We want to add a palm-sized camera quadcopter to the range, for fourteen and up, flown indoors or in a calm garden. It has to work with the two-stick 2.4 GHz handset we already sell, out to 30 m, and send 640 x 480 pictures to a phone over Wi-Fi. Plan on 200,000 a year. To suit the gift box it can't be over 130 x 130 mm and 50 mm high, everything included, and I'd like it under 45 g. People should get at least five minutes in the air, and with the battery half empty it should still lift a third more than its own weight.

It will be flown badly. Running into a flat wall mustn't bring the blades against the wall, and it should survive a fall of 1 m onto a hard floor. The owner must be able to swap the battery, the propellers and whatever protects them without tools. The battery charges outside the craft on the USB lead we already pack, which takes one 3.7 V lithium cell on a two-pole plug of 2 mm pitch. The pilot also has to see in flight which end is the front, and nothing on the craft may show in the picture.

We're a toy maker: we mould our own plastics, fill our own boards and buy in the rest. Two limits to design around. Our moulders won't run a housing wall thinner than 0.9 mm, and assembly is a hand line with no room for glue that has to cure.

The designer's answer:

**What the brief comes down to**

Flight time, lift and mass pull against each other, and the 130 mm square caps the rotors. The load cases are hover, full throttle on a half-empty cell, a stalled rotor, a wall at any side, and a 1 m fall (√(2 × 9.81 × 1) = 4.4 m/s at the floor).

**Getting enough rotor into 130 mm**

1. *Four 51 mm propellers on a 56 mm square, reaching over the fuselage.* Neighbouring discs are 5 mm apart. The alternative is to keep the discs beside the 31.8 mm fuselage. With the same propellers and guards that needs 2 × (15.9 + 25.5 + 29.45) = 142 mm, which is too wide. Shrinking the propellers to 45 mm would fit, but ideal hover power rises by 51/45, or 13%, and that uses up nearly all of the flight-time margin.
2. *Blade plane at 36.6 mm.* The fuselage's highest point is at 33.4 mm, so 3.2 mm remains, of which the blades' lower edges use about 2.

**Lift, torque and flight time**

3. *Direct-drive brushed coreless motors, 7 x 20 mm.* Brushless motors would last longer, but four three-phase bridges need 24 transistors where brushed motors need four.

| Per rotor | Value |
|---|---|
| Torque needed at hover, 10 g lift | 0.52 mN m (estimate) |
| Motor's continuous rating | 0.7 mN m |
| Torque at full throttle, 15.3 g lift | 0.52 × 15.3 / 10 = 0.80 mN m (estimate), over that rating; how long the winding bears it has to be worked out |
| Motor stalled | 2.3 mN m |
| Stress in the 0.8 mm shaft at stall | 16 × 2.3 / (π × 0.8³) = 23 MPa |
| Winding heat at hover | 0.76² × 1.1 = 0.64 W |

 There is no reducer. Two bronze bushes in each motor carry the shaft. The lower one also takes the propeller's lift, and the end cap takes the push when a propeller is pressed on. Windows in the pod and cap let air reach the can.

4. *A 300 mAh cell.* Hover takes 9.3 W. Using 80% of the charge gives 0.3 × 3.7 × 0.8 / 9.3 = 0.095 h, or 5.7 minutes. A 200 mAh cell would give about four, even allowing for its lower weight.

**A body that moulds simply**

5. *Two ABS shells, split level through the arms at 17.5 mm.* The motor bores then lie along the mould's pull. A left and right split would lay them across it, and each would need a slide.
6. *Walls sit at the moulders' limit:* 0.9 mm in the upper frame, nose cap and motor pods, 0.95 in the rest of the lower shell, the bands and the tail cap, and 1.0 in the hatch. The motors weigh 13.6 g and the cell 7.8 g, so the housing is where grams can be saved.
7. *Four 1.4 x 4 screws from below* join the shells, one in each arm. The body's other mouldings snap on or are shut in, so nothing has to cure.
8. *Two yellow bands wrap the ends of the shells.* They are plain rings, each shut in between a step in the shells and an end cap. The colour is moulded in.

**Changing the battery by hand**

9. *The cell goes in from above, over the flight board.* A belly hatch would carry the cell on its catches in every landing. The cell's socket stands upright behind the cell, and the same opening gives access to the camera's plug. The blades reach over the hatch, so they are turned aside by hand before it is lifted.
10. *The hatch has two legs with square barbs.* A fingernail presses the right one through a notch in the lower shell. A leg 8.8 long and 1 thick, bent 0.55, is strained by 1.5 × 1 × 0.55 / 8.8² = 1.1%.
11. *A foam pad under the hatch holds the cell down.* Below, the cell lies on two ledges and a rear bar. A beam 0.9 x 3.4 joins the ledges across the bay.

**Walls, crashes and spares**

12. *Each motor has a PP guard: cap, two struts and band in one piece.* PP bends in a bump and is lighter than ABS. The band's outside is 29.45 mm from the motor's axis and the blade tip 25.5. Its lower edge is at 35, as the tips turn between 35.5 and 37.5; an edge at 37.2 would leave them almost bare.
13. *The guard's loop snaps over a hook on the pod.* The hook is 6.6 long and strained 1.6%. To change a guard, pull the propeller off first, then push the hook back.
14. *Propellers press on the shaft.* The bore is 0.75 ± 0.03 over 5 mm, so it is 0.02 to 0.08 tight.
15. *Front guards and propellers are yellow, rear ones black.* Guards and propellers each come in two hands, and each hand's mould runs both colours. A raised dot under the blades and arms of one hand shows which propeller goes where.

**The camera's view**

16. *The camera sits in the nose, with its lens as the floor of a dish 1.2 deep.* Its 66° view reaches 33° from the axis. Where the propeller tips pass closest to the view, they are 19.1 mm above the lens, 15 to the side and 24 ahead, or atan(√(19.1² + 15²) / 24) = 45° from the axis. The guards' front ends are about 37 mm to the side and at most 30 ahead, or 51° out.
17. *The camera has its own board behind it, on a foam pad.* The pad presses the camera onto its seat and keeps the board's heat from the sensor. Slots under the front band let that heat out.

**Wiring**

The flight board is 22 x 32.7 mm and carries controller, gyro, radio, converter and four motor switches. Motor leads run inside the hollow arms, pinched by a slot in the pod and a clip in the trough. Three wires join the two boards. Each radio has a wire antenna; the control radio's runs about 19 mm up and 13 across inside the tail, close to the 31 mm quarter wave.

**Making**

- Shells, hatch, bands, nose and tail cap: injection moulded ABS. Both shells come from straight-pull moulds; the hatch and front band need one slide each, nose and tail cap two.
- Guards and propellers: injection moulded PP.
- Boards: FR4, placed and reflowed in panels; sockets with pins through the board are soldered afterwards.
- Pads: die-cut self-adhesive foam.
- Bought: motors, cell, camera module, switch, connectors and screws.

**Assembly**

1. Screw the flight board into the lower shell.
2. Press in the motors, diagonal pairs alike, lay their leads and plug them in.
3. Lower the upper frame and drive four screws.
4. Slide on the front band. Snap in the nose with its camera, and plug its lead in through the bay.
5. Slide on the rear band and snap in the tail cap.
6. Push on the guards.
7. Plug in the cell, slide it in nose first and shut the hatch.
8. Press on the propellers.

**Check against the brief**

- Size: met with the old guards, 115 x 112 x 42 mm of the 130 x 130 x 50 allowed; to be checked again for the new ones, which stand further out.
- Mass under 45 g: about 40 g on paper with the old guards, and 43 if the new ones add 3 g, which is close; weigh the first shots.
- Five minutes: 5.7 by calculation with the old guards, and 5.7 × (40 / 43)^1.5 = 5.1 if the new ones add 3 g; to be tested.
- A third more lift than weight: about 61 g with warm windings and a half-empty cell, or 1.5 times the weight with the old guards and 61 / 43 = 1.4 times with 3 g more (estimate); to be tested.
- Flat wall: not met by estimate, and to be tested once the guards are changed. At rest the bands stand 3.9 mm beyond the blades at the sides and 2.5 at the ends, but how far they bend in a knock is open. By estimate a push of about 2 N at a band's free end begins to yield it, so guards are spares. Two ends giving way over 2.5 mm take up about 2 × 2 × 2.5 = 10 mJ, which 40 g carries at only 0.7 m/s. The struts and the thin tabs that join them to the bands must be stiffer and the bands stand further out, for which the 130 mm leaves 9 mm at each end; how much of each has to be worked out for the craft's top speed.
- 1 m fall: not met by estimate for a landing on the guards' bands, and otherwise to be tested, above all the cell's ledges and beam. A landing on two band ends brings 0.04 × 9.81 × 1 = 0.39 J against the 10 mJ above, so the new guards must be designed for the fall too.
- Changes without tools: met for the cell, whose latch yields to a fingernail at 2200 × 5 × 1³ × 0.55 / (4 × 8.8³) = 2.2 N. To be tested for the propellers, whose tightest bore must still let go by hand or be made shorter, and so for the guards, which come off after them.
- USB lead: met in voltage, poles and pitch. The cell's plug is a BT 2.0; check that the lead takes this type, as others share the 2 mm pitch.
- Handset at 30 m, and Wi-Fi pictures: to be tested.
- Front visible: met by colour close by. At 30 m a guard's band, 7 mm high, spans 7 / 30,000 rad = 0.8 arc minutes, and the eye resolves about 1; unless a trial shows otherwise, front and rear need lamps that differ.
- Clear picture: met with the old guards, by over 10°. To be checked again for the new ones, as bands that close the front and stand further out come nearer to the view.
- 0.9 mm housing walls and no curing glue: met; short rims and lips, such as the 0.6 mm rims of the screw sockets and the 0.8 mm tops of the motor caps, are thinner and need the moulders' consent, as do the guards' bands, which narrow to 0.74 mm at the top.
- 200,000 a year: not shown. Each hand of guard and propeller is needed 400,000 times; mould cavities and the hand line's time per craft are still to be planned.

A weak spot I don't accept:

- The bands leave the middle of the front and rear open, so a table leg or finger can reach the blades there. Each band must run on round its propeller until it meets its neighbour's; that adds weight, and at the front it has to stay out of the camera's view. It would run at least 40 mm past its last strut, so what carries it there has to be worked out together with the stiffness for the wall.

Weak spots that stay open:
- A stalled motor draws 2.9 A through a plug rated at 2 A, so the firmware must cut it within 0.2 s. It isn't part of this design yet; if it can't be that quick, the plugs must be rated for 2.9 A.
- The camera board runs hotter standing still than in flight: about 50 K over the air against 30 (estimate). Check this against its parts' limits; if it is too much, the slots must grow or the camera must switch off on the ground.

The model below still has the old guards. I won't release it until they are stiff enough for the wall, strong enough for the fall, and closed at front and rear.

design.py (build123d, millimetres) builds the pieces and their assembly, and ends with product, the parts list, where each made piece names the folder of its shop programs. Part 1 of 2:

FILE: design.py
"""Explorer Mini UFO: a palm-sized quadcopter with a camera in its nose. The nose points to -y."""

import functools
import math

from build123d import *


# General
SEAM = 17.5  # height of the seam between the shells, and of the camera's axis
WALL = 0.9
COVER_WALL = 0.95  # lower shell, bands and tail cap
HATCH_WALL = 1
GAP = 0.1  # play between mouldings
DRAFT = 0.6
SEAM_DRAFT = 1.5
PLUG_GRIP = 0.04  # interference of the cell's plug
BARB, HOOK_BARB, NOSE_BARB = 0.55, 0.5, 0.65  # how deep a square catch reaches: on hatch and tail cap, on a pod, on the nose
BARB_LAND, LEAD_IN = 0.25, 30  # a barb's crest, and the degrees of its ramp
BARB_ROOM = 0.15  # how far the barbs of hatch, nose and tail cap pass their catches

# Rotors
MOTOR_PITCH = 56
MOTOR_XY = MOTOR_PITCH / 2
ARM_ANGLE = 45
ARM_REACH = math.hypot(MOTOR_XY, MOTOR_XY)
CORNERS = {"front left": (1, -1), "front right": (-1, -1), "rear right": (-1, 1), "rear left": (1, 1)}
BLADE_ANGLES = {"front left": 133, "front right": 127, "rear right": 50, "rear left": 127}

# Fuselage, as rows of (y, half width, height above the seam, depth below it, fullness)
NOSE_Y, FRONT_Y, REAR_Y, TAIL_Y = -21.5, -9, 18, 24
FRONT_ROWS = [(NOSE_Y, 14.2, 13.1, 12.8, 2.3), (FRONT_Y, 14.7, 14.6, 14.2, 2.5)]
MIDDLE_ROWS = [FRONT_ROWS[-1], (5, 15.3, 15.2, 14.7, 2.8), (REAR_Y, 15.6, 15.5, 14.8, 3.1)]
REAR_ROWS = [(REAR_Y, 15.9, 15.9, 15.1, 3.1), (22.2, 15.8, 15.7, 15, 3.1)]
SHOULDER = [(22.2, 0), (23, 0.15), (23.6, 0.5), (TAIL_Y, 1.1)]  # (y, inset) of the rear band's rounding
NOSE_ROWS = [(-26.5, 9.6, 9.6, 9.6, 2), (-26, 11.4, 10.9, 10.7, 2.1), (-25, 12.9, 12, 11.7, 2.2), (-23.5, 13.9, 12.7, 12.4, 2.3), FRONT_ROWS[0]]
NOSE_ROOM_ROWS = [(-25.6, 9.2, 9.2, 9.2, 2), (-25.2, 10.8, 10.3, 10.1, 2.1), (-24.4, 12.1, 11.2, 10.9, 2.2), (-23.2, 13, 11.8, 11.5, 2.3), (NOSE_Y, 13.3, 12.2, 11.9, 2.3)]
FACE_Y, DISC_D = -27.3, 17.6
DISH_D, DISH_DEPTH = 6.4, 1.2
SEAT = COVER_WALL + GAP  # how far the shells step in under the bands
SEAT_FRONT_Y, SEAT_REAR_Y = -22.3, 20.9
SEAT_CUT_W, SEAT_CUT_Y = 23, (-10.4, 19.6)  # both seats are cut back above and below
FLANGE = 1.85  # how far the rear band's shoulder turns in
LEG_W, LEG_T = 3.6, 1  # snap legs of nose and tail cap
NOSE_CATCH_Y, RELEASE_D = FRONT_Y + WALL, 1.6  # a pin through the belly frees the nose's lower leg
TAIL_LEG_X, TAIL_LEG_Z, TAIL_LIP = 12.8, 20.7, 0.8

# Arms and pods
ARM_HALF, ARM_UP, ARM_DOWN = 4.2, 3.5, 4.3
ARM_FULL_UP, ARM_FULL_DOWN = 2.1, 4
STUB = 6.5  # the motor cap covers the arm so far from the motor's axis
POD_R = 5.35
FOOT_PROFILE = [(1.5, 0), (2.8, 1.2), (3.8, 3.6), (4.7, 7), (5.2, 11)]  # (r, z)
FOOT_ROOM = [(2.95, 3.8), (3.8, 7.3), (4.3, 11)]
TOE_ROOM = [(1.1, 0.9), (2, 1.9), (2.15, 3.8)]
FOOT_WINDOW_W, FOOT_WINDOW_R, FOOT_WINDOW_TOP = 2.9, 3.1, 9.2
FLARE_R, FLARE_SIDE, FLARE_UP, FLARE_DOWN = 2, 0.5, 1.2, 1  # the arm blends into cap and pod
WIRE_SLOT_W, WIRE_CLIP_R, WIRE_Z = 1.15, 23, 15.3  # two slots in each arm pinch the pair of leads
HOOK_ANGLE, HOOK_R, HOOK_ROOT_R, HOOK_W, HOOK_FOOT_Z, HOOK_FREE_Z = 17.5, 6.3, 5.85, 2.4, 11, 12.4  # it stands off its pod by a slit that steel can form
LOOP_R, LOOP_W, LOOP_H = 8.3, 4.6, 1.3
HOOK_CATCH_Z = SEAM + LOOP_H + 2 * GAP
KEY_PLAN, KEY_DEPTH = [(5.05, 2.1), (STUB, 2.1), (STUB, 3.1), (4.5, 3.1)], 1.5  # keys of a motor cap in the arm's trough

# Screws: 1.4 x 4 thread-forming
SCREW_D, SCREW_L, HEAD_D, HEAD_H = 1.4, 4, 2.7, 1.15
PILOT_D, CLEAR_D, BOSS_D = 1.1, 1.6, 3
ARM_SCREW_R = 28
RECESS_D, RECESS_DEPTH, WELL_D, SOCKET_DEPTH = 2.9, 1.2, 4.5, 0.8
ARM_SCREW_Z = SEAM - ARM_DOWN + RECESS_DEPTH

# Motor: coreless 7 x 20 with a 0.8 shaft; its can shows in the windows of cap and foot
MOTOR_D, MOTOR_L, SHAFT_D, SHAFT_OUT = 7, 20, 0.8, 8
MOTOR_Z = 6.4
MOTOR_TOP = MOTOR_Z + MOTOR_L
LEDGE_R, CAN_SEAT_R, CAN_GRIP_D, CAN_RIB_D, CAN_RIB_L = 2.5, 3.55, 6.8, 0.7, 4.5  # crush ribs hold the can
CAN_WALL, TUBE_D, BUSH_D, BUSH_L, TUBE_END = 0.25, 2, 1.4, 1.5, 4.2
MAGNET_D, MAGNET_L, COIL_IN, COIL_OUT, COIL_L = 4.8, 12.5, 5.1, 6.1, 14.5
END_CAP_H, THRUST_Z, COMMUTATOR_D, ROTOR_HUB_Z = 1, 0.7, 1.5, 3.2

# Guard, drawn round the rear left motor's axis
CAP_TOP, CAP_R, CAP_FOOT_R, CAP_SHOULDER, LIP_R = MOTOR_TOP + WALL, 4.3, 4.8, 21, 2.5
CAP_WINDOW_W, CAP_WINDOW_Z, CAP_WINDOW_CORNER = 2.6, 22.8, 1
GUARD_R, GUARD_T, GUARD_TOP, GUARD_LOW, TAB_LOW = 29, 0.9, 42, 35, 27.4  # the band reaches down past the blade tips
WAIST_X, GUARD_DRAFT = 48.5, 0.65
END_STRUT_ANGLE, SIDE_STRUT_ANGLE, GUARD_END_ANGLE = 66, -31, 72
END_TAB_W, SIDE_TAB_W, TAB_BLEND, TAB_CORNER = 6, 5.4, 1.6, 0.9
STRUT_W, STRUT_ROOT_T, STRUT_TIP_T, STRUT_TILT = 2.6, 1.8, 1.3, 40
STRUT_ROOT, STRUT_TIP = (4.6, 18.7), (GUARD_R, 29.4)  # (r, z)
GUSSET_R, GUSSET_Z, GUSSET_T = 13, 23, 0.85
HEEL_R, HEEL_D = 5.9, 2.2  # round heel under the side strut's root

# Propeller
PROP_D, PROP_Z = 51, 36.6
HUB_LOW, HUB_TOP, STEM_D, BULB_D, BULB_LOW, BULB_HIGH, VENT_D = 27, 39.7, 4.3, 4.7, 35, 37.9, 1
BORE_D, BORE_L, MOUTH_D, VENT_FOOT_D = 0.75, 5, 1.4, 0.5  # plain bore, 0.05 tight on the shaft, behind a wider mouth
BORE_BAND = 0.03  # plus or minus: the largest bore still grips the shaft
DOT_D, DOT_H, BLADE_DOT_R, ARM_DOT_R = 1, 0.2, 6, 24.5  # a dot under the blades of hand B and under their arms
BLADE_OUTLINE = [(1.2, 1.2), (5, 2.3), (9, 3.5), (14, 4.2), (19, 3.9), (23.3, 2.6)]  # (r, half chord in plan)
BLADE_TWIST = [(1.4, 36), (5, 32), (9, 26), (14, 20), (20, 15), (27, 12)]  # (r, degrees)
BLADE_T, BLADE_EDGE_T, BLADE_CAMBER, BLADE_SHEET = 0.8, 0.5, 0.4, 5

# Cell and bay: the cell lies lengthwise, its front end under the front band
CELL_W, CELL_L, CELL_H, CELL_EDGE, CELL_END = 20.5, 27, 8.3, 2.5, 1.5  # pouch cell 802025 at its largest, with its protection circuit
CELL_Y, CELL_Z, CELL_PLAY = -0.7, SEAM + WALL, 0.3
CELL_FRONT, CELL_REAR = CELL_Y - CELL_L / 2 - CELL_PLAY, CELL_Y + CELL_L / 2 + CELL_PLAY
BAY_FRONT, BAY_REAR, BAY_HALF = -2.9, REAR_Y - WALL, (13.5, 14.1)
LEDGE_X, BAR_W, STOP_X, REAR_STOP_W, STOP_Z = 6.5, 3.2, 7.5, 5, 21
BEAM_Y, BEAM_BOW, BEAM_LOW, BEAM_HALF = 1.85, 0.4, 15, 13  # a beam across the bay carries both ledges
CELL_PIVOT, CELL_TILT, CELL_SLIDE = (0, -5.5, 25), 32, 8  # it tips about this point, and is drawn out along itself

# Battery hatch
HATCH_Y, HATCH_Z, TAB_W, TAB_Y, TAB_PLAY = -5, 23, 9, -3.3, 0.25
LATCH_Y, LATCH_W, LATCH_X, LATCH_ROOT_X, LATCH_ROOT_Z, LATCH_TIP_Z = 5, 5, 13.35, 11.9, 26.2, 15  # one leg on each side
LATCH_PLAY, LATCH_CHAMFER, LATCH_WINDOW_H = 0.2, 1.2, 4  # the window in the shell's right side bares a barb
PAD_X, PAD_Y, PAD_CORNER, PAD_T, PAD_SQUEEZE = 8, 8, 1.5, 3, 1  # soft polyurethane foam that holds the cell down with 1 N
PAD_TOP = CELL_Z + CELL_H + PAD_T - PAD_SQUEEZE
PAD_RIB_PITCH, PAD_RIB_T = 5, 1.1  # two ribs across the hatch stiffen it and carry the pad
NICK_Y, NICK_L, NICK_H = -1.2, 4, 0.8  # for a fingernail, in the hatch's right edge

# Flight board, in the product's x and y
BOARD_T, BOARD_Z = 0.6, 8.6
BOARD_W, BOARD_FRONT, BOARD_REAR, BOARD_CORNER = 22, -9, 23.7, 2.5
BOARD_SCREWS = [(0, -4.2), (0, 16.1)]
BOARD_REST_X, BOARD_REST_Y = 10.3, (4, 16.1)
MOTOR_SOCKET_X, MOTOR_SOCKET_Y = 9, {-1: -1.5, 1: 9.5}
CAMERA_SOCKET_AT, CELL_SOCKET_AT = (0, -0.3), (-6.2, 15.6)  # both are reached from above, through the open bay
LAMPS = [(4.5, -6), (-4.5, 13)]
LAMP_HOLE_D = 2
ANTENNA_PAD = (8, 21.5)

# Slide switch MSK-12C02 on the board's rear edge
SWITCH_AT, SWITCH_W, SWITCH_L, SWITCH_H, SWITCH_PEG_D, SWITCH_PEG_PITCH = (-3, 21.8), 6.7, 2.6, 1.4, 0.9, 3
KNOB_W, KNOB_H, KNOB_OUT, KNOB_TRAVEL = 1.3, 0.8, 2.5, 1.5
SWITCH_PORT = (5, 2.6)

# Cooling slots in belly, front band and tail cap, as (middle, length)
VENT_W, VENT_PITCH, VENT_COUNT = 1.7, 2.9, 7
BELLY_VENTS, BAND_VENTS, TAIL_VENTS = (4.6, 13), (-15.6, 8.6), (20.4, 16)

# Camera and its board
CAMERA_W, CAMERA_BASE_H, LENS_D, CAMERA_H, CHEEK_W, CHEEK_H = 8, 3, 6, 5, 3, 1
CAMERA_Y = FACE_Y + DISH_DEPTH + CAMERA_H  # its back: the lens is the floor of the nose's dish
CAMERA_PAD_W, CAMERA_PAD_T, CAMERA_PAD_SQUEEZE = 7, 1.5, 0.5
CAMERA_BOARD_Y = CAMERA_Y + CAMERA_PAD_T - CAMERA_PAD_SQUEEZE
CAMERA_BOARD_W, CAMERA_BOARD_LOW, CAMERA_BOARD_HIGH, CAMERA_BOARD_CORNER, CAMERA_BOARD_T = 21.4, -9.2, 8.4, 3.5, 0.6
CAMERA_SCREWS, CAMERA_BOARD_SOCKET, CAMERA_ANTENNA_PAD = [(-8.2, -2), (8.2, -2)], (-6.5, -5.6), (-5.3, -2.6)
FLEX_MOUTH, FLEX_SOCKET_W, FLEX_SOCKET_L, FLEX_SOCKET_H = 7.3, 16.1, 5.6, 2  # Hirose FH12, 24 poles at 0.5
FLEX_W, FLEX_T, FLEX_END_T, FLEX_IN = 12.5, 0.15, 0.3, 3.5
WIRE_HOLE_D = 0.5

# Plugs: Molex PicoBlade 1.25, and BT 2.0 for the cell
PICO_PITCH, PICO_END, PICO_DEPTH, PICO_H, PICO_PIN, PICO_HOLE, PICO_MATED = 1.25, 1.5, 3.2, 4.2, 0.35, 0.5, 5.7
PICO_OFFSET = 0.45  # of the body's middle from the row of pins
BT_PITCH, BT_W, BT_DEPTH, BT_H, BT_FLOOR, BT_PIN, BT_HOLE, BT_MATED = 2, 5.9, 4, 7.6, 2.8, 1, 1.1, 12.5
PIN_OUT = 1  # clipped pins under a board
MOTOR_WIRE_D, CELL_WIRE_D, ANTENNA_D, ANTENNA_Z = 0.6, 1.2, 0.5, 28

BOTTOM = (Align.CENTER, Align.CENTER, Align.MIN)
TOP = (Align.CENTER, Align.CENTER, Align.MAX)


def tan(degrees):
    return math.tan(math.radians(degrees))


# ---------------------------------------------------------------- forms that several pieces share


def arch(half, rise, full):
    """Half a rounded-square outline, from +x to -x. It leans in from its ends by the seam's draft."""
    lean, steps = tan(SEAM_DRAFT) * abs(rise), 12
    points = []
    for k in range(steps + 1):
        c, s = math.cos(math.pi * k / steps), math.sin(math.pi * k / steps)
        r = (abs(c) ** full + abs(s) ** full) ** (-1 / full)
        points.append(Vector((half - lean * r * s) * r * c, rise * r * s))
    speed = math.pi / steps
    ends = [Vector(-lean, rise) * speed, Vector(-lean, -rise) * speed]
    return Edge.make_spline(points, ends, parameters=list(range(steps + 1)), scale=False)


def section(half, up, down, full, side=0, past=0):
    """A cross section: whole, or its upper (1) or lower (-1) half, which may run on past the seam."""
    full_up, full_down = full if isinstance(full, tuple) else (full, full)
    upper, lower = arch(half, up, full_up), arch(half, -down, full_down)
    if not side:
        return Face(Wire([upper, lower]))
    corners = [(-half, 0), (-half, -side * past), (half, -side * past), (half, 0)] if past else [(-half, 0), (half, 0)]
    return Face(Wire([upper if side > 0 else lower, *(Edge.make_line(a, b) for a, b in zip(corners, corners[1:]))]))


def row_at(rows, y):
    """The fuselage's row at y, between or beyond the given ones."""
    a, b = next(((a, b) for a, b in zip(rows, rows[1:]) if y <= b[0]), rows[-2:])
    return tuple(p + (q - p) * (y - a[0]) / (b[0] - a[0]) for p, q in zip(a, b))


def stretch(rows, y0, y1):
    """The same skin from y0 to y1."""
    return [row_at(rows, y0), *(r for r in rows[1:-1] if y0 < r[0] < y1), row_at(rows, y1)]


def crown(rows, y, side=1, x=0, inset=0):
    """Height of the skin above (1) or below (-1) the point x, y."""
    _, half, up, down, full = row_at(rows, y)
    return SEAM + side * ((up if side > 0 else down) - inset) * (1 - abs(x / (half - inset)) ** full) ** (1 / full)


def across(y, lean=0):
    """The plane across the fuselage at y, with its origin on the seam."""
    return Plane(origin=(0, y, SEAM), x_dir=(1, 0, 0), z_dir=(0, -1, tan(lean)))


def hull(rows, inset=0, side=0, past=0):
    """The fuselage's skin through rows as a solid. The ends of a half lean in, for draft."""
    leans = [side * DRAFT, *[0] * (len(rows) - 2), -side * DRAFT]
    faces = [across(y, lean) * section(half - inset, up - inset, down - inset, full, side, past) for (y, half, up, down, full), lean in zip(rows, leans)]
    return Solid.make_loft([f.outer_wire() for f in faces])


def arm_section(r, inset=0, side=0, past=0):
    """The arm's section r from the centre, for an arm along +x."""
    place = Plane(origin=(r, 0, SEAM), x_dir=(0, 1, 0), z_dir=(1, 0, 0))
    return place * section(ARM_HALF - inset, ARM_UP - inset, ARM_DOWN - inset, (ARM_FULL_UP, ARM_FULL_DOWN), side, past)


def arm(r0, r1, inset=0, side=0, past=0):
    """An arm along +x from r0 to r1."""
    return Solid.extrude(arm_section(r0, inset, side, past), (r1 - r0, 0, 0))


def arm_flare(side, inset=0):
    """The blend of an arm into cap (1) or pod (-1), for an arm along +x from the motor's axis."""
    wide = Plane(origin=(FLARE_R, 0, SEAM), x_dir=(0, 1, 0), z_dir=(1, 0, 0)) * section(ARM_HALF + FLARE_SIDE, ARM_UP + FLARE_UP, ARM_DOWN + FLARE_DOWN, (ARM_FULL_UP, ARM_FULL_DOWN), side)
    return Solid.make_loft([wide.outer_wire(), arm_section(STUB, inset, side).outer_wire()])


def on_arms(r=0, z=0):
    """One place on each arm, r from the centre, with x pointing outward."""
    return [Rot(0, 0, ARM_ANGLE + 90 * k) * Pos(r, 0, z) for k in range(4)]


def on_hooks():
    """One place on each motor's axis, with x pointing to its hook."""
    return [Pos(sx * MOTOR_XY, sy * MOTOR_XY) * Rot(0, 0, 90 - 90 * sx + sx * sy * HOOK_ANGLE) for sx, sy in CORNERS.values()]


def prism(corners, z0, z1, taper=DRAFT, radius=0):
    """An outline in plan, drawn from z0 to z1 and narrowing on the way."""
    with BuildPart() as block:
        for z in (z0, z1):
            with BuildSketch(Plane.XY.offset(z)) as plan:
                Polygon(*corners, align=None)
                shrink = abs(z - z0) * tan(taper)
                if shrink:
                    offset(amount=-shrink, kind=Kind.INTERSECTION)
                if radius:
                    fillet(plan.vertices(), radius - shrink)
        loft(ruled=True)
    return block.part


def oblong(x0, x1, y0, y1):
    return [(x0, y0), (x1, y0), (x1, y1), (x0, y1)]


def fin(corners, plane, thickness):
    """An outline on a plane, given a thickness to both sides."""
    with BuildPart() as blade:
        with BuildSketch(plane):
            Polygon(*corners, align=None)
        extrude(amount=thickness / 2, both=True)
    return blade.part


def turned(corners):
    """A body of revolution about z from its (r, z) corners."""
    with BuildPart() as body:
        with BuildSketch(Plane.XZ):
            Polygon(*corners, align=None)
        revolve()
    return body.part


def post(d, z0, z1):
    """A round post or pin that is d across at z1 and widens toward z0 by the draft."""
    return turned([(0, z0), (d / 2 + abs(z1 - z0) * tan(DRAFT), z0), (d / 2, z1), (0, z1)])


def vents(plane, middle, length, depth):
    """A row of cooling slots along the plane's y. They narrow away from the plane, for draft."""
    with BuildPart() as slots:
        with BuildSketch(plane):
            with Locations((0, middle)), GridLocations(VENT_PITCH, 0, VENT_COUNT, 1):
                SlotOverall(length, VENT_W, rotation=90)
        extrude(amount=depth, taper=DRAFT)
    return slots.part


def dot():
    """The raised mark of hand B. It stands DOT_H under the plane z = 0."""
    return turned([(0, DOT_H), (DOT_D / 2 + DOT_H, DOT_H), (DOT_D / 2 - DOT_H, -DOT_H), (0, -DOT_H)])


def crush_ribs(count, start, grip_d, rib_d, root_z, tip_z):
    """Round ribs in a seat that leave grip_d free. Their pointed tips lead the part in."""
    shoulder = tip_z + math.copysign(rib_d, root_z - tip_z)
    with BuildPart() as ribs:
        with PolarLocations((grip_d + rib_d) / 2, count, start):
            add(turned([(0, root_z), (rib_d / 2, root_z), (rib_d / 2, shoulder), (0.05, tip_z), (0, tip_z)]))
    return ribs.part


def bullet(profile, top_r, top_z):
    """The pod's form: a rounded foot under a slightly tapered sleeve."""
    with BuildPart() as body:
        with BuildSketch(Plane.XZ):
            with BuildLine():
                ThreePointArc(*profile) if len(profile) == 3 else Spline(*profile)
                Polyline(profile[-1], (top_r, top_z), (0, top_z), (0, profile[0][1]), profile[0])
            make_face()
        revolve()
    return body.part


def arm_notch(clearance, side=0):
    """What the front band leaves free behind the crest of the left arm, so that it can slide on."""
    low = SEAM - ARM_DOWN - clearance if side <= 0 else SEAM
    high = SEAM + ARM_UP + clearance if side >= 0 else SEAM
    with BuildPart() as notch:
        with BuildSketch(Plane.XY.offset(low)):
            Polygon((12.5, -12.5), (16, -16), (16, FRONT_Y + 0.5), (12.5, FRONT_Y + 0.5), align=None)
        extrude(amount=high - low)
    return notch.part


@functools.cache
def shell_skin(side):
    """The outside of the upper (1) or lower (-1) shell: middle, the two band seats and four arms."""
    arm_end = ARM_REACH - STUB - GAP if side > 0 else ARM_REACH
    with BuildPart() as skin:
        add(hull(MIDDLE_ROWS, 0, side))
        add(hull(stretch(FRONT_ROWS, SEAT_FRONT_Y, FRONT_Y + 0.5), SEAT, side))
        add(hull(stretch(REAR_ROWS, REAR_Y - 0.5, SEAT_REAR_Y), SEAT, side))
        cheek = hull(stretch(FRONT_ROWS, -17, FRONT_Y + 0.3), GAP, side) & arm_notch(-GAP, side)
        add([cheek, cheek.mirror(Plane.YZ)])
        with Locations(on_arms()):
            add(arm(10, arm_end, 0, side))
    return skin.part


@functools.cache
def shell_room(side, wall=WALL):
    """The hollow of that shell. It runs past the seam and out of both ends."""
    middle_end = REAR_Y - wall if side < 0 else BAY_FRONT
    arm_end = ARM_REACH - STUB + 1 if side > 0 else ARM_REACH - 3
    with BuildPart() as room:
        add(hull(stretch(MIDDLE_ROWS, FRONT_Y + wall, middle_end), wall, side, 1))
        add(hull(stretch(FRONT_ROWS, SEAT_FRONT_Y - 1, FRONT_Y + 1.5), SEAT + wall, side, 1))
        add(hull(stretch(REAR_ROWS, REAR_Y - 1.5, SEAT_REAR_Y + 1), SEAT + wall, side, 1))
        with Locations(on_arms()):
            add(arm(10, arm_end, wall, side, 1))
    return room.part


def leg_z(side):
    """Height of the back of the nose's upper (1) or lower (-1) leg: its barb just passes through the band."""
    return crown(FRONT_ROWS, NOSE_Y, side, inset=COVER_WALL) - side * (NOSE_BARB + 2 * GAP + 0.05)


def nose_ridge(side):
    """The ridge inside a shell behind which the nose hooks."""
    half = LEG_W / 2 + 0.3
    return prism(oblong(-half, half, NOSE_CATCH_Y - WALL - 0.2, NOSE_CATCH_Y), leg_z(side) + side * 3, leg_z(side) + side * GAP)


def seat_cuts(side):
    """Lighten both seats above (1) or below (-1)."""
    spans = (SEAT_FRONT_Y - 3, SEAT_CUT_Y[0]), (SEAT_CUT_Y[1], SEAT_REAR_Y + 3)
    return [prism(oblong(-SEAT_CUT_W / 2, SEAT_CUT_W / 2, *span), SEAM, SEAM + side * 16, -DRAFT, 1.5) for span in spans]


# ---------------------------------------------------------------- lower shell


def pod_room(wall=WALL):
    """The hollow of a pod. It steps in under the windows, so that their sills are blunt."""
    (sill_r, sill_z), thinner = TOE_ROOM[-1], WALL - wall
    with BuildPart() as room:
        add(bullet([(r + thinner, z - thinner * (z == sill_z)) for r, z in FOOT_ROOM], POD_R - wall, SEAM + 1))
        add(turned([(0, TOE_ROOM[0][1] - thinner), *[(r + thinner, z - thinner) for r, z in TOE_ROOM], (0, sill_z - thinner)]))
    return room.part


def pod_inside():
    """The hollow of a pod less its four ribs, which guide and grip the can and end in the ledge that it stands on."""
    sill_z = TOE_ROOM[-1][1]
    outline = [(LEDGE_R - 0.1, sill_z), (LEDGE_R, MOTOR_Z), (CAN_SEAT_R, MOTOR_Z), (CAN_SEAT_R + 0.11, SEAM - 0.8), (CAN_SEAT_R + 0.45, SEAM), (POD_R, SEAM), (POD_R, sill_z)]
    rib = fin(outline, Plane.XZ, 2 * WALL) & prism(oblong(1, POD_R + 1, -WALL / 2 - 0.1, WALL / 2 + 0.1), sill_z, SEAM)
    with BuildPart() as room:
        add(pod_room())
        with PolarLocations(0, 4, 45):
            add(rib, mode=Mode.SUBTRACT)
        add(crush_ribs(4, 45, CAN_GRIP_D, CAN_RIB_D, MOTOR_Z, MOTOR_Z + CAN_RIB_L), mode=Mode.SUBTRACT)
    return room.part


def foot_windows():
    """Four windows in a foot. They open downward, so the mould needs no slides."""
    with BuildPart() as windows:
        with PolarLocations(0, 4):
            add(prism(oblong(FOOT_WINDOW_R - 0.2, POD_R + 1, -FOOT_WINDOW_W / 2 - 0.1, FOOT_WINDOW_W / 2 + 0.1), -1, FOOT_WINDOW_TOP, 1, 0.7))
    return windows.part


def hook():
    """The hook over which the guard's loop snaps. A fingernail pushes it back with 2 N: it is 6.6 long and strained 1.6%, and its tip swings 0.7 of the 0.9 that the loop leaves."""
    face, catch, reach = HOOK_R + WALL, HOOK_CATCH_Z, HOOK_BARB + GAP
    top = catch + BARB_LAND + (reach + GAP) / tan(LEAD_IN)
    outline = [(POD_R - 0.5, HOOK_FOOT_Z), (HOOK_ROOT_R + COVER_WALL, HOOK_FREE_Z - 0.2), (face, catch), (face + reach, catch), (face + reach, catch + BARB_LAND), (face - GAP, top),
               (HOOK_R, top), (HOOK_R - 0.02, catch), (HOOK_ROOT_R + 0.02, HOOK_FREE_Z + 0.2), (HOOK_ROOT_R - 0.2, HOOK_FREE_Z), (POD_R - 0.5, HOOK_FREE_Z)]
    plan = oblong(POD_R - 1, LOOP_R, -HOOK_W / 2, HOOK_W / 2)
    return fin(outline, Plane.XZ, HOOK_W + 1) & (prism(plan, SEAM, HOOK_FOOT_Z, 1) + prism(plan, SEAM, catch + 2))


def wire_clip():
    """Two posts across an arm's trough. The motor's leads are pressed down between them, 2 under the seam."""
    floor, near, far = SEAM - ARM_DOWN + WALL / 2, WIRE_SLOT_W / 2 - 0.05, WIRE_SLOT_W / 2 + 1.3
    with BuildPart() as clip:
        add(prism(oblong(-0.55, 0.55, near, far), floor, SEAM - 0.4))
        chamfer(clip.edges().group_by(Axis.Z)[-1].sort_by(Axis.Y)[0], 0.3)
        mirror(about=Plane.XZ)
    return clip.part


def belly_openings():
    """Cooling slots under the board, a peephole under each lamp, and the hole under the nose's lower barb."""
    with BuildPart() as openings:
        add(vents(Plane.XY.offset(2), *BELLY_VENTS, 4.5))
        with BuildSketch(Plane.XY.offset(2)):
            with Locations(LAMPS):
                Circle(LAMP_HOLE_D / 2)
            with Locations((0, NOSE_CATCH_Y + RELEASE_D / 2 + GAP)):
                Circle(RELEASE_D / 2)
        extrude(amount=4.5)
    return openings.part


def latch_window():
    """A notch in the shell's right side, through which a fingernail presses the hatch's barb."""
    half = LATCH_W / 2 + 1.5
    return prism(oblong(-18, -LATCH_X, LATCH_Y - half, LATCH_Y + half), SEAM + 1, SEAM - LATCH_WINDOW_H, 3)


def screw_recesses():
    """Head recess and clearance hole under each arm."""
    with BuildPart() as recesses:
        with Locations(on_arms(ARM_SCREW_R, ARM_SCREW_Z)):
            Cylinder(RECESS_D / 2, RECESS_DEPTH + 1, align=TOP)
            Cylinder(CLEAR_D / 2, WALL, align=BOTTOM)
    return recesses.part


@functools.cache
def make_lower_shell():
    floor = SEAM - ARM_DOWN + WALL
    well_top = ARM_SCREW_Z + WALL + SOCKET_DEPTH
    with BuildPart() as room:
        add(shell_room(-1, COVER_WALL))
        with Locations(on_arms(ARM_REACH)):
            add(post(2 * POD_R - 0.1, floor - 1, SEAM + 2), mode=Mode.SUBTRACT)
            add(pod_inside())
            add(prism(oblong(-POD_R - 1, -MOTOR_D / 2 - 0.2, -WIRE_SLOT_W / 2, WIRE_SLOT_W / 2), SEAM + 1, floor + 0.2))
        with Locations(on_arms(ARM_SCREW_R)):  # wells for the screws, with a socket that locates the frame's boss
            add(post(WELL_D, floor - 0.5, well_top), mode=Mode.SUBTRACT)
        with Locations(on_arms(ARM_SCREW_R, well_top)):
            add(turned([(0, -SOCKET_DEPTH), (BOSS_D / 2 + 0.05, -SOCKET_DEPTH), (BOSS_D / 2 + 0.15, 0), (0, 0)]))
        with Locations(on_arms(WIRE_CLIP_R)):
            add(wire_clip(), mode=Mode.SUBTRACT)
        add(nose_ridge(-1), mode=Mode.SUBTRACT)
        with Locations(BOARD_SCREWS):  # posts and rests for the flight board
            add(post(BOSS_D, 3, BOARD_Z), mode=Mode.SUBTRACT)
        for x, y in ((x, y) for x in (-1, 1) for y in BOARD_REST_Y):
            rest = oblong(*sorted((x * (BOARD_REST_X - 0.1), x * 14)), y - WALL / 2, y + WALL / 2)
            add(prism(rest, 5, BOARD_Z), mode=Mode.SUBTRACT)
    with BuildPart() as shell:
        add(shell_skin(-1))
        with Locations(on_arms(ARM_REACH)):
            add(bullet(FOOT_PROFILE, POD_R, SEAM))
            add(arm_flare(-1, GAP), rotation=(0, 0, 180))
        with Locations(on_arms(ARM_DOT_R, SEAM - ARM_DOWN)[::2]):
            add(dot())
        with Locations(on_hooks()):
            add(hook())
        add(room.part, mode=Mode.SUBTRACT)
        with Locations(on_arms(ARM_REACH)):
            add(foot_windows(), mode=Mode.SUBTRACT)
        add([*seat_cuts(-1), belly_openings(), latch_window(), screw_recesses()], mode=Mode.SUBTRACT)
        with Locations(BOARD_SCREWS):
            add(post(PILOT_D, BOARD_Z, BOARD_Z + BOARD_T - SCREW_L - 0.35), mode=Mode.SUBTRACT)
    return shell.part


# ---------------------------------------------------------------- upper frame and battery hatch


def hatch_plan(inset=0, tab_play=0):
    """The hatch's outline from above, with the notch for the frame's tab."""
    front, tab, half, rear = HATCH_Y + inset, TAB_Y + inset, TAB_W / 2 + tab_play, REAR_Y - inset
    return [(-18, front), (-half, front), (-half, tab), (half, tab), (half, front), (18, front), (18, rear), (-18, rear)]


def hatch_opening():
    return prism(hatch_plan(), HATCH_Z, 35, -DRAFT)


def bay_fittings():
    """What stands in the left half of the bay: the cell's ledge, bar and rear stop, two ribs that guide cell and latch, and the catches for hatch and tail cap."""
    wall, side = BAY_HALF[1] + 0.5, CELL_W / 2 + CELL_PLAY
    fore, aft = (LATCH_Y + way * (LATCH_W / 2 + LATCH_PLAY) for way in (-1, 1))
    bead = [(wall, SEAM), (LATCH_X + GAP, SEAM), (LATCH_X + GAP + 0.02, SEAM + WALL), (wall, SEAM + WALL + 2)]
    with BuildPart() as fittings:
        add(prism(oblong(LEDGE_X, wall, BAY_FRONT - 1, fore - WALL), SEAM, CELL_Z, 0))
        add(prism(oblong(-1, wall, CELL_REAR - BAR_W, CELL_REAR + GAP), SEAM, CELL_Z, 0))
        add(prism(oblong(-1, REAR_STOP_W / 2, CELL_REAR, CELL_REAR + 1), SEAM, STOP_Z))
        for y0, y1 in ((fore - 1, fore), (aft, aft + 1)):
            rib = prism(oblong(side, wall, y0, y1), SEAM, HATCH_Z)
            add(rib.chamfer(0.8, None, [rib.edges().group_by(Axis.Z)[-1].sort_by(Axis.X)[0]]))
        add(fin(bead, Plane.XZ.offset(-LATCH_Y), aft - fore + 0.4))
        add(prism(oblong(TAIL_LEG_X + GAP - 0.03, wall, CELL_REAR, CELL_REAR + 1), SEAM, HATCH_Z))
    return fittings.part


@functools.cache
def battery_bay():
    """The hollow for the cell. It is open below, to the nose and to the tail."""
    front, rear = BAY_HALF
    left = [(front, TAB_Y + GAP), (rear, BAY_REAR + GAP)]
    with BuildPart() as bay:
        add(prism(left + [(-x, y) for x, y in left[::-1]], SEAM, HATCH_Z, -DRAFT))
        add([bay_fittings(), bay_fittings().mirror(Plane.YZ)], mode=Mode.SUBTRACT)
    return bay.part


def cell_beam():
    """Joins the two ledges, and carries the cell in a hard landing. Its middle bows aft round the camera's plug, and its ends rise to the seam."""
    middle = [(LEDGE_X / 2, BEAM_Y + BEAM_BOW), (LEDGE_X, BEAM_Y), (BEAM_HALF, BEAM_Y)]
    line = [(-x, y) for x, y in middle[::-1]] + middle
    plan = [(x, y - WALL / 2) for x, y in line] + [(x, y + WALL / 2) for x, y in line[::-1]]
    end = [(LEDGE_X, BEAM_LOW), (BEAM_HALF, SEAM), (BEAM_HALF, CELL_Z)]
    with BuildPart() as beam:
        add([prism(plan, SEAM, CELL_Z, 0), prism(plan, SEAM, BEAM_LOW)])
        add(fin(end + [(-x, z) for x, z in end[::-1]], Plane.XZ, 2 * REAR_Y), mode=Mode.INTERSECT)
    return beam.part


def front_stop(side):
    """A rib under the left (1) or right (-1) seat. Its lower part reaches inward, and keeps the cell off the camera."""
    return prism(oblong(*sorted((side * STOP_X, side * BAY_HALF[0])), CELL_FRONT - WALL - 0.15, CELL_FRONT + 0.1), 28, SEAM - 1)


@functools.cache
def make_upper_frame():
    boss_end, half = ARM_SCREW_Z + WALL, BAY_HALF[1] + WALL
    with BuildPart() as room:
        add(shell_room(1))
        add([prism(oblong(-half, half, BAY_FRONT, BAY_REAR), HATCH_Z + 0.5, SEAM - 2), nose_ridge(1), front_stop(1), front_stop(-1)], mode=Mode.SUBTRACT)
        with Locations(on_arms(ARM_SCREW_R)):
            add(post(BOSS_D, SEAM + ARM_UP, SEAM - 2), mode=Mode.SUBTRACT)
    with BuildPart() as frame:
        add(shell_skin(1))
        add(room.part, mode=Mode.SUBTRACT)
        add([hatch_opening(), battery_bay(), *seat_cuts(1)], mode=Mode.SUBTRACT)
        add([front_stop(side) & prism(oblong(-SEAT_CUT_W / 2 - 0.5, SEAT_CUT_W / 2 + 0.5, NOSE_Y, 0), SEAM, STOP_Z, 0) for side in (-1, 1)])
        add(cell_beam())
        with Locations(on_arms(ARM_SCREW_R)):  # screw bosses
            add(turned([(0, boss_end), (BOSS_D / 2 - 0.25, boss_end), (BOSS_D / 2 - 0.02, boss_end + 0.3), (BOSS_D / 2, SEAM), (0, SEAM)]))
        with Locations(on_arms(ARM_SCREW_R, boss_end)):
            Cylinder(PILOT_D / 2, SEAM + ARM_UP - WALL - 0.1 - boss_end, align=BOTTOM, mode=Mode.SUBTRACT)
    return frame.part


def latch_outline(thicker=0):
    """The left leg of the hatch, as (x, z): it leans out from the roof to a square barb under the frame's wall."""
    catch, crest, face, root = SEAM - BARB_ROOM, LATCH_X + BARB + GAP + thicker, LATCH_X + thicker, LATCH_ROOT_X + thicker
    ramp_z = LATCH_TIP_Z + (BARB + GAP + 0.3) / tan(LEAD_IN)
    return [(crest, PAD_TOP + 1), (crest, LATCH_ROOT_Z), (root + 0.25, LATCH_ROOT_Z), (root + 0.05, LATCH_ROOT_Z - 0.3), (face, catch), (crest, catch), (crest, ramp_z), (face - 0.3, LATCH_TIP_Z),
            (LATCH_X - LEG_T + 0.05, LATCH_TIP_Z), (LATCH_X - LEG_T, catch), (LATCH_ROOT_X - LEG_T, LATCH_ROOT_Z), (LATCH_ROOT_X - LEG_T - 0.3, PAD_TOP + 1)]


def hatch_leg():
    """Its pointed end finds the way between the bay's ribs before the hatch meets the frame."""
    half, tip, top = LATCH_W / 2, LATCH_W / 2 - LATCH_CHAMFER, PAD_TOP + 1
    root = half + (top - SEAM) * tan(DRAFT)
    side_view = [(-root, top), (-half, SEAM - BARB_ROOM), (-tip, LATCH_TIP_Z), (tip, LATCH_TIP_Z), (half, SEAM - BARB_ROOM), (root, top)]
    with BuildPart() as leg:
        for way in (-1, 1):
            with BuildSketch(Plane.XZ.offset(-LATCH_Y - way * (root + 0.1))):
                Polygon(*latch_outline(-way * half * tan(DRAFT)), align=None)
        loft(ruled=True)
        add(fin([(LATCH_Y + y, z) for y, z in side_view], Plane.YZ, 2 * REAR_Y), mode=Mode.INTERSECT)
        add(hull(MIDDLE_ROWS, HATCH_WALL / 2, 1, SEAM - LATCH_TIP_Z + 1), mode=Mode.INTERSECT)
    return leg.part


def hatch_nick():
    return prism(oblong(-18, -12, NICK_Y - NICK_L / 2, NICK_Y + NICK_L / 2), HATCH_Z - 1, HATCH_Z + NICK_H, 10)


@functools.cache
def make_hatch():
    """It snaps straight down. To open it, press the right barb in: the pad lifts that side, and the left barb swings free."""
    rows = stretch(MIDDLE_ROWS, FRONT_Y, REAR_Y + 1)
    with BuildPart() as room:
        add([hull(rows, HATCH_WALL, 1, 1), hatch_nick()])
        with Locations((0, LATCH_Y)), GridLocations(0, PAD_RIB_PITCH, 1, 2):
            add(prism(oblong(-BAY_HALF[0], BAY_HALF[0], -PAD_RIB_T / 2, PAD_RIB_T / 2), 33, PAD_TOP), mode=Mode.SUBTRACT)
    with BuildPart() as hatch:
        add(hull(rows, 0, 1))
        add(room.part, mode=Mode.SUBTRACT)
        add(prism(hatch_plan(GAP, TAB_PLAY), HATCH_Z, 35), mode=Mode.INTERSECT)
        add([hatch_leg(), hatch_leg().mirror(Plane.YZ)])
    return hatch.part


# ---------------------------------------------------------------- bands, nose and tail


def band_notches(front):
    """Room for the two arms that pass through a band."""
    with BuildPart() as notches:
        add(Rot(0, 0, -ARM_ANGLE if front else ARM_ANGLE) * arm(12, 28, -GAP))
        if front:
            add(arm_notch(GAP + 0.05))
        mirror(about=Plane.YZ)
    return notches.part


@functools.cache
def make_front_band():
    with BuildPart() as band:
        add(hull(FRONT_ROWS))
        add(hull(stretch(FRONT_ROWS, NOSE_Y - 1, FRONT_Y + 1), COVER_WALL), mode=Mode.SUBTRACT)
        add([band_notches(True), vents(Plane.XY.offset(2), *BAND_VENTS, 6)], mode=Mode.SUBTRACT)
    return band.part


def rear_row(y, inset):
    """The rear band's last row, moved to y and set in."""
    _, half, up, down, full = REAR_ROWS[-1]
    return (y, half - inset, up - inset, down - inset, full)


def rear_band_room(wall=COVER_WALL):
    bend_y, flange = REAR_ROWS[-1][0], FLANGE + wall - COVER_WALL
    with BuildPart() as room:
        add(hull(stretch(REAR_ROWS, REAR_Y - 1, bend_y), wall))
        add(hull([rear_row(bend_y, wall), rear_row(bend_y + 1, flange)]))
        add(hull([rear_row(bend_y + 1, flange), rear_row(TAIL_Y, flange + 0.02)]))
    return room.part


@functools.cache
def make_rear_band():
    with BuildPart() as band:
        add(hull(REAR_ROWS))
        add(hull([rear_row(y, inset) for y, inset in SHOULDER]))
        add(rear_band_room(), mode=Mode.SUBTRACT)
        add(band_notches(False), mode=Mode.SUBTRACT)
    return band.part


def cap_leg(length, barb):
    """A snap leg along +y from its root, with its back on z = 0 and a square barb, length from the root, that points up."""
    rise, half = barb + GAP, LEG_W / 2
    tip = length + BARB_LAND + (rise + 0.2) / tan(LEAD_IN)
    taper = tip * tan(DRAFT)
    outline = [(0, 0), (length, 0), (length, rise), (length + BARB_LAND, rise - 0.01), (tip, -0.2), (tip, -LEG_T + 0.05), (0, -LEG_T + 0.05 - taper)]
    with BuildPart() as leg:
        add(fin(outline, Plane.YZ, LEG_W + 1))
        add(prism([(-half, 0), (half, 0), (half - taper, tip + 0.1), (taper - half, tip + 0.1)], -2, 2, 0), mode=Mode.INTERSECT)
    return leg.part


def lens_bore():
    """The dish in the nose's face, and behind it the bore that centres the lens. z runs forward along the camera's axis."""
    floor, seat, r = -FACE_Y - DISH_DEPTH, -CAMERA_Y + CAMERA_BASE_H, LENS_D / 2 + GAP / 2
    return turned([(0, seat), (r + 0.3, seat), (r + 0.02, seat + 0.4), (r, floor), (DISH_D / 2, -FACE_Y), (0, -FACE_Y)])


@functools.cache
def make_nose_cap():
    """Its legs are 13 long and strained 0.6%. The upper one is freed from the bay, the lower one through the belly."""
    front, inside = NOSE_ROWS[0][0], NOSE_ROOM_ROWS[0][0]
    seat, boss_r = -CAMERA_Y + CAMERA_BASE_H, LENS_D / 2 + WALL + GAP
    on_axis = Location(across(0))  # z runs forward along the camera's axis
    with BuildPart() as room:
        add(hull(NOSE_ROOM_ROWS))
        add(on_axis * turned([(0, -inside), (DISC_D / 2 - WALL - 0.3, -inside), (DISC_D / 2 - WALL - 0.7, -FACE_Y - WALL), (0, -FACE_Y - WALL)]))
        add(on_axis * turned([(0, seat), (boss_r, seat), (boss_r + 0.3, -FACE_Y), (0, -FACE_Y)]), mode=Mode.SUBTRACT)
        for side in (-1, 1):  # cheeks that keep the camera upright, and roots of the legs
            cheek = oblong(*sorted(side * (CAMERA_W / 2 + x) for x in (GAP / 2, GAP / 2 + 1)), -CHEEK_W / 2, CHEEK_W / 2)
            add(on_axis * prism(cheek, -FACE_Y, seat - CHEEK_H), mode=Mode.SUBTRACT)
            inner = leg_z(side) - side * (LEG_T + 0.15)
            add(fin([(NOSE_Y, inner), (front, inner - side * 0.06), (front, inner + side * 4), (NOSE_Y, inner + side * 4)], Plane.YZ, LEG_W), mode=Mode.SUBTRACT)
    with BuildPart() as nose:
        add(hull(NOSE_ROWS))
        add(on_axis * turned([(0, -front), (DISC_D / 2 + 0.2, -front), (DISC_D / 2, -FACE_Y - 0.3), (DISC_D / 2 - 0.4, -FACE_Y), (0, -FACE_Y)]))
        add([room.part, on_axis * lens_bore()], mode=Mode.SUBTRACT)
        with Locations([Location((0, NOSE_Y, leg_z(side)), (0, 90 - 90 * side, 0)) for side in (-1, 1)]):
            add(cap_leg(NOSE_CATCH_Y + BARB_ROOM - NOSE_Y, NOSE_BARB))
            Box(LEG_W / 2, NOSE_Y - SEAT_FRONT_Y, NOSE_BARB + GAP, align=(Align.CENTER, Align.MIN, Align.MIN))  # centres the nose in the band
        with Locations(on_axis), Locations(CAMERA_SCREWS):  # posts for the camera board
            add(post(BOSS_D, -front - 0.3, -CAMERA_BOARD_Y))
            with Locations((0, 0, -CAMERA_BOARD_Y)):
                Cylinder(PILOT_D / 2, SCREW_L, align=BOTTOM, mode=Mode.SUBTRACT)
    return nose.part


@functools.cache
def make_tail_cap():
    """Its legs are 10 long and strained 0.9%. They hook in the bay, where a fingernail frees them."""
    lip_y = TAIL_Y - TAIL_LIP
    with BuildPart() as tail:
        add(hull([rear_row(TAIL_Y, 1.25), rear_row(TAIL_Y + 0.5, 1.4), rear_row(TAIL_Y + COVER_WALL, 1.9)]))
        with BuildPart():  # lip that centres it in the band
            add(hull([rear_row(lip_y, FLANGE + 0.25), rear_row(TAIL_Y, FLANGE + GAP)]))
            add(hull([rear_row(lip_y, FLANGE + GAP + WALL), rear_row(TAIL_Y, FLANGE + 0.15 + WALL)]), mode=Mode.SUBTRACT)
        for side in (-1, 1):
            with Locations(Plane(origin=(side * TAIL_LEG_X, TAIL_Y, TAIL_LEG_Z), x_dir=(0, 0, side), z_dir=(side, 0, 0))):
                add(cap_leg(TAIL_Y - CELL_REAR + BARB_ROOM, BARB))
                Box(LEG_W - 0.2, TAIL_LIP, 0.8, align=(Align.CENTER, Align.MIN, Align.CENTER))
        add(vents(Plane.XZ.offset(-TAIL_Y - COVER_WALL), *TAIL_VENTS, COVER_WALL), mode=Mode.SUBTRACT)
        with BuildSketch(Plane.XZ.offset(-TAIL_Y)):  # opening for the switch's knob
            with Locations((SWITCH_AT[0], BOARD_Z + BOARD_T + SWITCH_H / 2)):
                RectangleRounded(*SWITCH_PORT, 0.6)
        extrude(amount=-COVER_WALL, mode=Mode.SUBTRACT)
    return tail.part


# ---------------------------------------------------------------- guards


def guard_plan(z):
    """The band from above at the height z: an arc round the rotor, then a hollow arc in to the waist."""
    draft = abs(z - GUARD_LOW) * tan(GUARD_DRAFT)
    waist = WAIST_X - MOTOR_XY
    hollow_r = (waist**2 + MOTOR_XY**2 - GUARD_R**2) / (2 * (GUARD_R - waist))
    centre = Vector(waist + hollow_r, -MOTOR_XY)
    turn = math.degrees(math.atan2(centre.Y, centre.X))
    end, short = GUARD_END_ANGLE, math.degrees(GAP / 2 / hollow_r)
    with BuildSketch(Plane.XY.offset(z)) as plan:
        with BuildLine():
            sides = [(CenterArc((0, 0), GUARD_R + t, turn, end - turn), CenterArc(centre, hollow_r - t, 180 + turn, -turn - short)) for t in (draft - GUARD_T / 2, GUARD_T / 2 - draft)]
            for inner, outer in zip(*sides):
                Line(inner @ 1, outer @ 1)
        make_face()
    return plan.sketch


def radial(angle, r=0):
    """The upright plane across the ray at that angle, r from the motor's axis; its x runs anticlockwise."""
    return Plane(Rot(0, 0, angle) * Location(Plane.YZ.offset(r)))


def guard_tab(angle, width, blends):
    """The outline of a tab under the band, as a block across the band; blends: the sides that are rounded into it."""
    half, foot, top = width / 2, width / 2 - (GUARD_LOW - TAB_LOW) * tan(1), GUARD_LOW + 0.05
    left, right = (half + (TAB_BLEND + 0.5 if way in blends else 0) for way in (-1, 1))
    corners = [(-foot, TAB_LOW), (foot, TAB_LOW), (half, top), (right, top), (right, top + 1), (-left, top + 1), (-left, top), (-half, top)]
    with BuildPart() as tab:
        with BuildSketch(radial(angle, GUARD_R)) as outline:
            Polygon(*dict.fromkeys(corners), align=None)
            fillet([outline.vertices().sort_by_distance((way * half, top, 0))[0] for way in blends], TAB_BLEND)
            fillet(outline.vertices().group_by(Axis.Y)[0], TAB_CORNER)
        extrude(amount=2, both=True)
    return tab.part


def strut_z(r):
    (r0, z0), (r1, z1) = STRUT_ROOT, STRUT_TIP
    return z0 + (z1 - z0) * (r - r0) / (r1 - r0)


def strut(angle):
    """A strut is a flat vane, tilted across its length and thicker at its root."""
    half, drop = STRUT_W / 2, STRUT_W / 2 * tan(STRUT_TILT)
    with BuildPart() as vane:
        for r, t in ((3, STRUT_ROOT_T), (GUARD_R, STRUT_TIP_T)):
            with BuildSketch(radial(angle, r)):
                with Locations((0, strut_z(r))):
                    Polygon((-half, drop - t / 2), (half, -drop - t / 2), (half, -drop + t / 2), (-half, drop + t / 2), align=None)
        loft(ruled=True)
    return vane.part


def cap_keys():
    """Two keys that reach into the arm's trough, behind the pod's wall. They clock the guard and keep its loop on the hook."""
    root = [*KEY_PLAN[:2], (STUB, ARM_HALF - 0.6), (KEY_PLAN[-1][0], ARM_HALF - 0.6), KEY_PLAN[-1]]
    with BuildPart() as keys:
        add([prism(KEY_PLAN, SEAM, SEAM - KEY_DEPTH, 2), prism(root, SEAM, SEAM + ARM_UP, 0) & arm(0, STUB, WALL / 2, 1)])
        mirror(about=Plane.XZ)
    return keys.part


def cap_room():
    """The hollow of the motor cap: four ribs grip the can, and its lip lies on the can's top."""
    skirt_r = POD_R - WALL
    with BuildPart() as room:
        add(turned([(0, SEAM - 1), (skirt_r + 0.05, SEAM - 1), (skirt_r, CAP_SHOULDER - 1.4), (CAN_SEAT_R + 0.07, CAP_SHOULDER), (CAN_SEAT_R, MOTOR_TOP), (LIP_R, MOTOR_TOP), (LIP_R - 0.02, CAP_TOP), (0, CAP_TOP)]))
        add(arm(0, STUB + 1, WALL, 1, 1), rotation=(0, 0, 180 + ARM_ANGLE))
        add(crush_ribs(4, 0, CAN_GRIP_D, CAN_RIB_D, MOTOR_TOP, MOTOR_TOP - CAN_RIB_L), mode=Mode.SUBTRACT)
    return room.part


def cap_windows():
    """Four cooling windows with round sills. They open upward through the cap's edge, so the mould needs no slides."""
    half, top = CAP_WINDOW_W / 2, CAP_TOP + 1
    spread = (top - CAP_WINDOW_Z) * tan(DRAFT)
    with BuildPart() as window:
        with BuildSketch(Plane.YZ.offset(MOTOR_D / 2 - 0.3)) as outline:
            Polygon((-half, CAP_WINDOW_Z), (half, CAP_WINDOW_Z), (half + spread, top), (-half - spread, top), align=None)
            fillet(outline.vertices().group_by(Axis.Y)[0], CAP_WINDOW_CORNER)
        extrude(amount=POD_R)
    with BuildPart() as windows:
        with PolarLocations(0, 4, ARM_ANGLE):
            add(window.part)
    return windows.part

@functools.cache
def make_guard_b():
    """Guard for the rear left and front right motor: motor cap, loop, keys, two struts and band."""
    end_tab = GUARD_END_ANGLE - math.degrees((END_TAB_W / 2 + GAP) / GUARD_R)
    with BuildPart() as band:
        loft([guard_plan(GUARD_LOW), guard_plan(GUARD_TOP)], ruled=True)
        fillet(band.edges().group_by(Axis.Z)[-1].sort_by(Axis.Y)[-1], TAB_BLEND)
    with BuildPart() as tabs:
        loft([guard_plan(GUARD_LOW), guard_plan(TAB_LOW - 1)], ruled=True)
        add(guard_tab(end_tab, END_TAB_W, [-1]) + guard_tab(SIDE_STRUT_ANGLE, SIDE_TAB_W, [-1, 1]), mode=Mode.INTERSECT)
    with BuildPart() as guard:
        add(turned([(0, SEAM), (POD_R, SEAM), (POD_R - 0.05, CAP_SHOULDER - 0.8), (CAP_FOOT_R, CAP_SHOULDER), (CAP_R, CAP_TOP - 0.3), (CAP_R - 0.3, CAP_TOP), (0, CAP_TOP)]))
        add(arm_flare(1), rotation=(0, 0, 180 + ARM_ANGLE))
        with PolarLocations(HEEL_R, 1, SIDE_STRUT_ANGLE):
            add(post(HEEL_D, strut_z(HEEL_R) + STRUT_ROOT_T / 2, SEAM))
        with BuildSketch(Plane.XY.offset(SEAM).rotated((0, 0, HOOK_ANGLE))):
            with Locations((LOOP_R / 2, 0)):
                RectangleRounded(LOOP_R, LOOP_W, 1.5)
            with Locations((POD_R + 0.05, 0)):
                Rectangle(HOOK_R + WALL + GAP - POD_R - 0.05, HOOK_W + 2 * GAP, align=(Align.MIN, Align.CENTER), mode=Mode.SUBTRACT)
        extrude(amount=LOOP_H)
        add([strut(END_STRUT_ANGLE), strut(SIDE_STRUT_ANGLE), band.part, tabs.part])
        gusset = fin([(4, strut_z(4)), (GUSSET_R + 2, strut_z(GUSSET_R + 2)), (4, GUSSET_Z)], Plane.XZ, STRUT_W)
        add(gusset & prism(oblong(3, GUARD_R, -GUSSET_T / 2, GUSSET_T / 2), SEAM, GUSSET_Z + 1), rotation=(0, 0, END_STRUT_ANGLE))
        split(bisect_by=Plane.XY.offset(SEAM))
        add([cap_room(), cap_windows()], mode=Mode.SUBTRACT)
        add(cap_keys(), rotation=(0, 0, 180 + ARM_ANGLE))
    return guard.part


@functools.cache
def make_guard_a():
    """Guard for the rear right and front left motor."""
    with BuildPart() as guard:
        add(make_guard_b().mirror(Plane.YZ))
    return guard.part


# ---------------------------------------------------------------- propellers


def blade_line(r, pitch, lift=0):
    """Three points across the blade at r, trailing edge first: its camber line (0), top (1) or underside (-1)."""
    slope = tan(pitch)
    thick = lift * math.hypot(1, slope) / 2
    edge, middle = PROP_Z - BLADE_CAMBER + thick * BLADE_EDGE_T, PROP_Z + thick * BLADE_T
    return [Vector(r, -BLADE_SHEET, edge - slope * BLADE_SHEET), Vector(r, 0, middle), Vector(r, BLADE_SHEET, edge + slope * BLADE_SHEET)]


def bowed(points):
    return Edge.make_spline(points, parameters=[0, 1, 2])


@functools.cache
def plain_propeller():
    """Hub and blades, to turn anticlockwise."""
    with BuildPart() as blade:
        sections = []
        for r, pitch in BLADE_TWIST:
            top, under = blade_line(r, pitch, 1), blade_line(r, pitch, -1)
            sections.append(Face(Wire([bowed(top), Edge.make_line(top[-1], under[-1]), bowed(under[::-1]), Edge.make_line(under[0], top[0])])))
        loft(sections)
        with BuildSketch(Plane.XY.offset(PROP_Z)):
            with BuildLine():
                edge = Spline(*BLADE_OUTLINE, (PROP_D / 2, 0), *[(r, -w) for r, w in BLADE_OUTLINE[::-1]])
                Line(edge @ 1, edge @ 0)
            make_face()
        extrude(amount=5, both=True, mode=Mode.INTERSECT)
    with BuildPart() as propeller:
        with BuildSketch(Plane.XZ):
            with BuildLine():
                Polyline((0, HUB_TOP), (0, HUB_LOW), (STEM_D / 2 - 0.1, HUB_LOW), (STEM_D / 2, BULB_LOW - 0.8), (BULB_D / 2, BULB_LOW), (BULB_D / 2, BULB_HIGH))
                TangentArc((BULB_D / 2, BULB_HIGH), (0.9, HUB_TOP), tangent=(0, 1))
                Line((0.9, HUB_TOP), (0, HUB_TOP))
            make_face()
        revolve()
        with PolarLocations(0, 2):
            add(blade.part)
        bore, mouth, stop = BORE_D / 2, MOUTH_D / 2, MOTOR_TOP + SHAFT_OUT  # it stops on the end of the 0.8 shaft, 0.6 above the can
        add(turned([(0, HUB_LOW), (mouth, HUB_LOW), (mouth - 0.1, stop - BORE_L - 0.5), (bore, stop - BORE_L), (bore, stop), (VENT_FOOT_D / 2, stop), (VENT_D / 2, HUB_TOP), (0, HUB_TOP)]), mode=Mode.SUBTRACT)
    return propeller.part


@functools.cache
def make_propeller_b():
    """Turns anticlockwise, seen from above."""
    pitch = row_at(BLADE_TWIST, BLADE_DOT_R)[1]
    with BuildPart() as propeller:
        add(plain_propeller())
        with PolarLocations(0, 2), Locations(Location(blade_line(BLADE_DOT_R, pitch, -1)[1], (pitch, 0, 0))):
            add(dot())
    return propeller.part


@functools.cache
def make_propeller_a():
    """Turns clockwise, seen from above."""
    with BuildPart() as propeller:
        add(plain_propeller().mirror(Plane.XZ))
    return propeller.part


# ---------------------------------------------------------------- boards and pads


def pin_row(count, pitch=PICO_PITCH):
    return GridLocations(pitch, 0, count, 1)


def motor_socket_at(corner, z=0):
    sx, sy = CORNERS[corner]
    return Location((sx * MOTOR_SOCKET_X, MOTOR_SOCKET_Y[sy], z), (0, 0, 90 * sx))


def make_flight_board():
    with BuildPart() as board:
        with BuildSketch() as outline:
            with Locations((0, BOARD_FRONT)):
                Rectangle(BOARD_W, BOARD_REAR - BOARD_FRONT, align=(Align.CENTER, Align.MIN))
            chamfer(outline.vertices(), BOARD_CORNER)
        extrude(amount=BOARD_T)
        with Locations(BOARD_SCREWS):
            Hole(CLEAR_D / 2)
        with Locations([motor_socket_at(corner) for corner in CORNERS]), pin_row(2):
            Hole(PICO_HOLE / 2)
        with Locations(CAMERA_SOCKET_AT), pin_row(3):
            Hole(PICO_HOLE / 2)
        with Locations(CELL_SOCKET_AT), pin_row(2, BT_PITCH):
            Hole(BT_HOLE / 2)
        with Locations(SWITCH_AT), pin_row(2, SWITCH_PEG_PITCH):
            Hole(SWITCH_PEG_D / 2)
        with Locations(ANTENNA_PAD):
            Hole(WIRE_HOLE_D / 2)
    return board.part


def make_camera_board():
    with BuildPart() as board:
        with BuildSketch() as outline:
            with Locations((0, CAMERA_BOARD_LOW)):
                Rectangle(CAMERA_BOARD_W, CAMERA_BOARD_HIGH - CAMERA_BOARD_LOW, align=(Align.CENTER, Align.MIN))
            chamfer(outline.vertices(), CAMERA_BOARD_CORNER)
        extrude(amount=CAMERA_BOARD_T)
        with Locations(CAMERA_SCREWS):
            Hole(CLEAR_D / 2)
        with Locations(CAMERA_BOARD_SOCKET), pin_row(3):
            Hole(PICO_HOLE / 2)
        with Locations(CAMERA_ANTENNA_PAD):
            Hole(WIRE_HOLE_D / 2)
    return board.part


def make_cell_pad():
    with BuildPart() as pad:
        with BuildSketch():
            RectangleRounded(PAD_X, PAD_Y, PAD_CORNER)
        extrude(amount=PAD_T)
    return pad.part
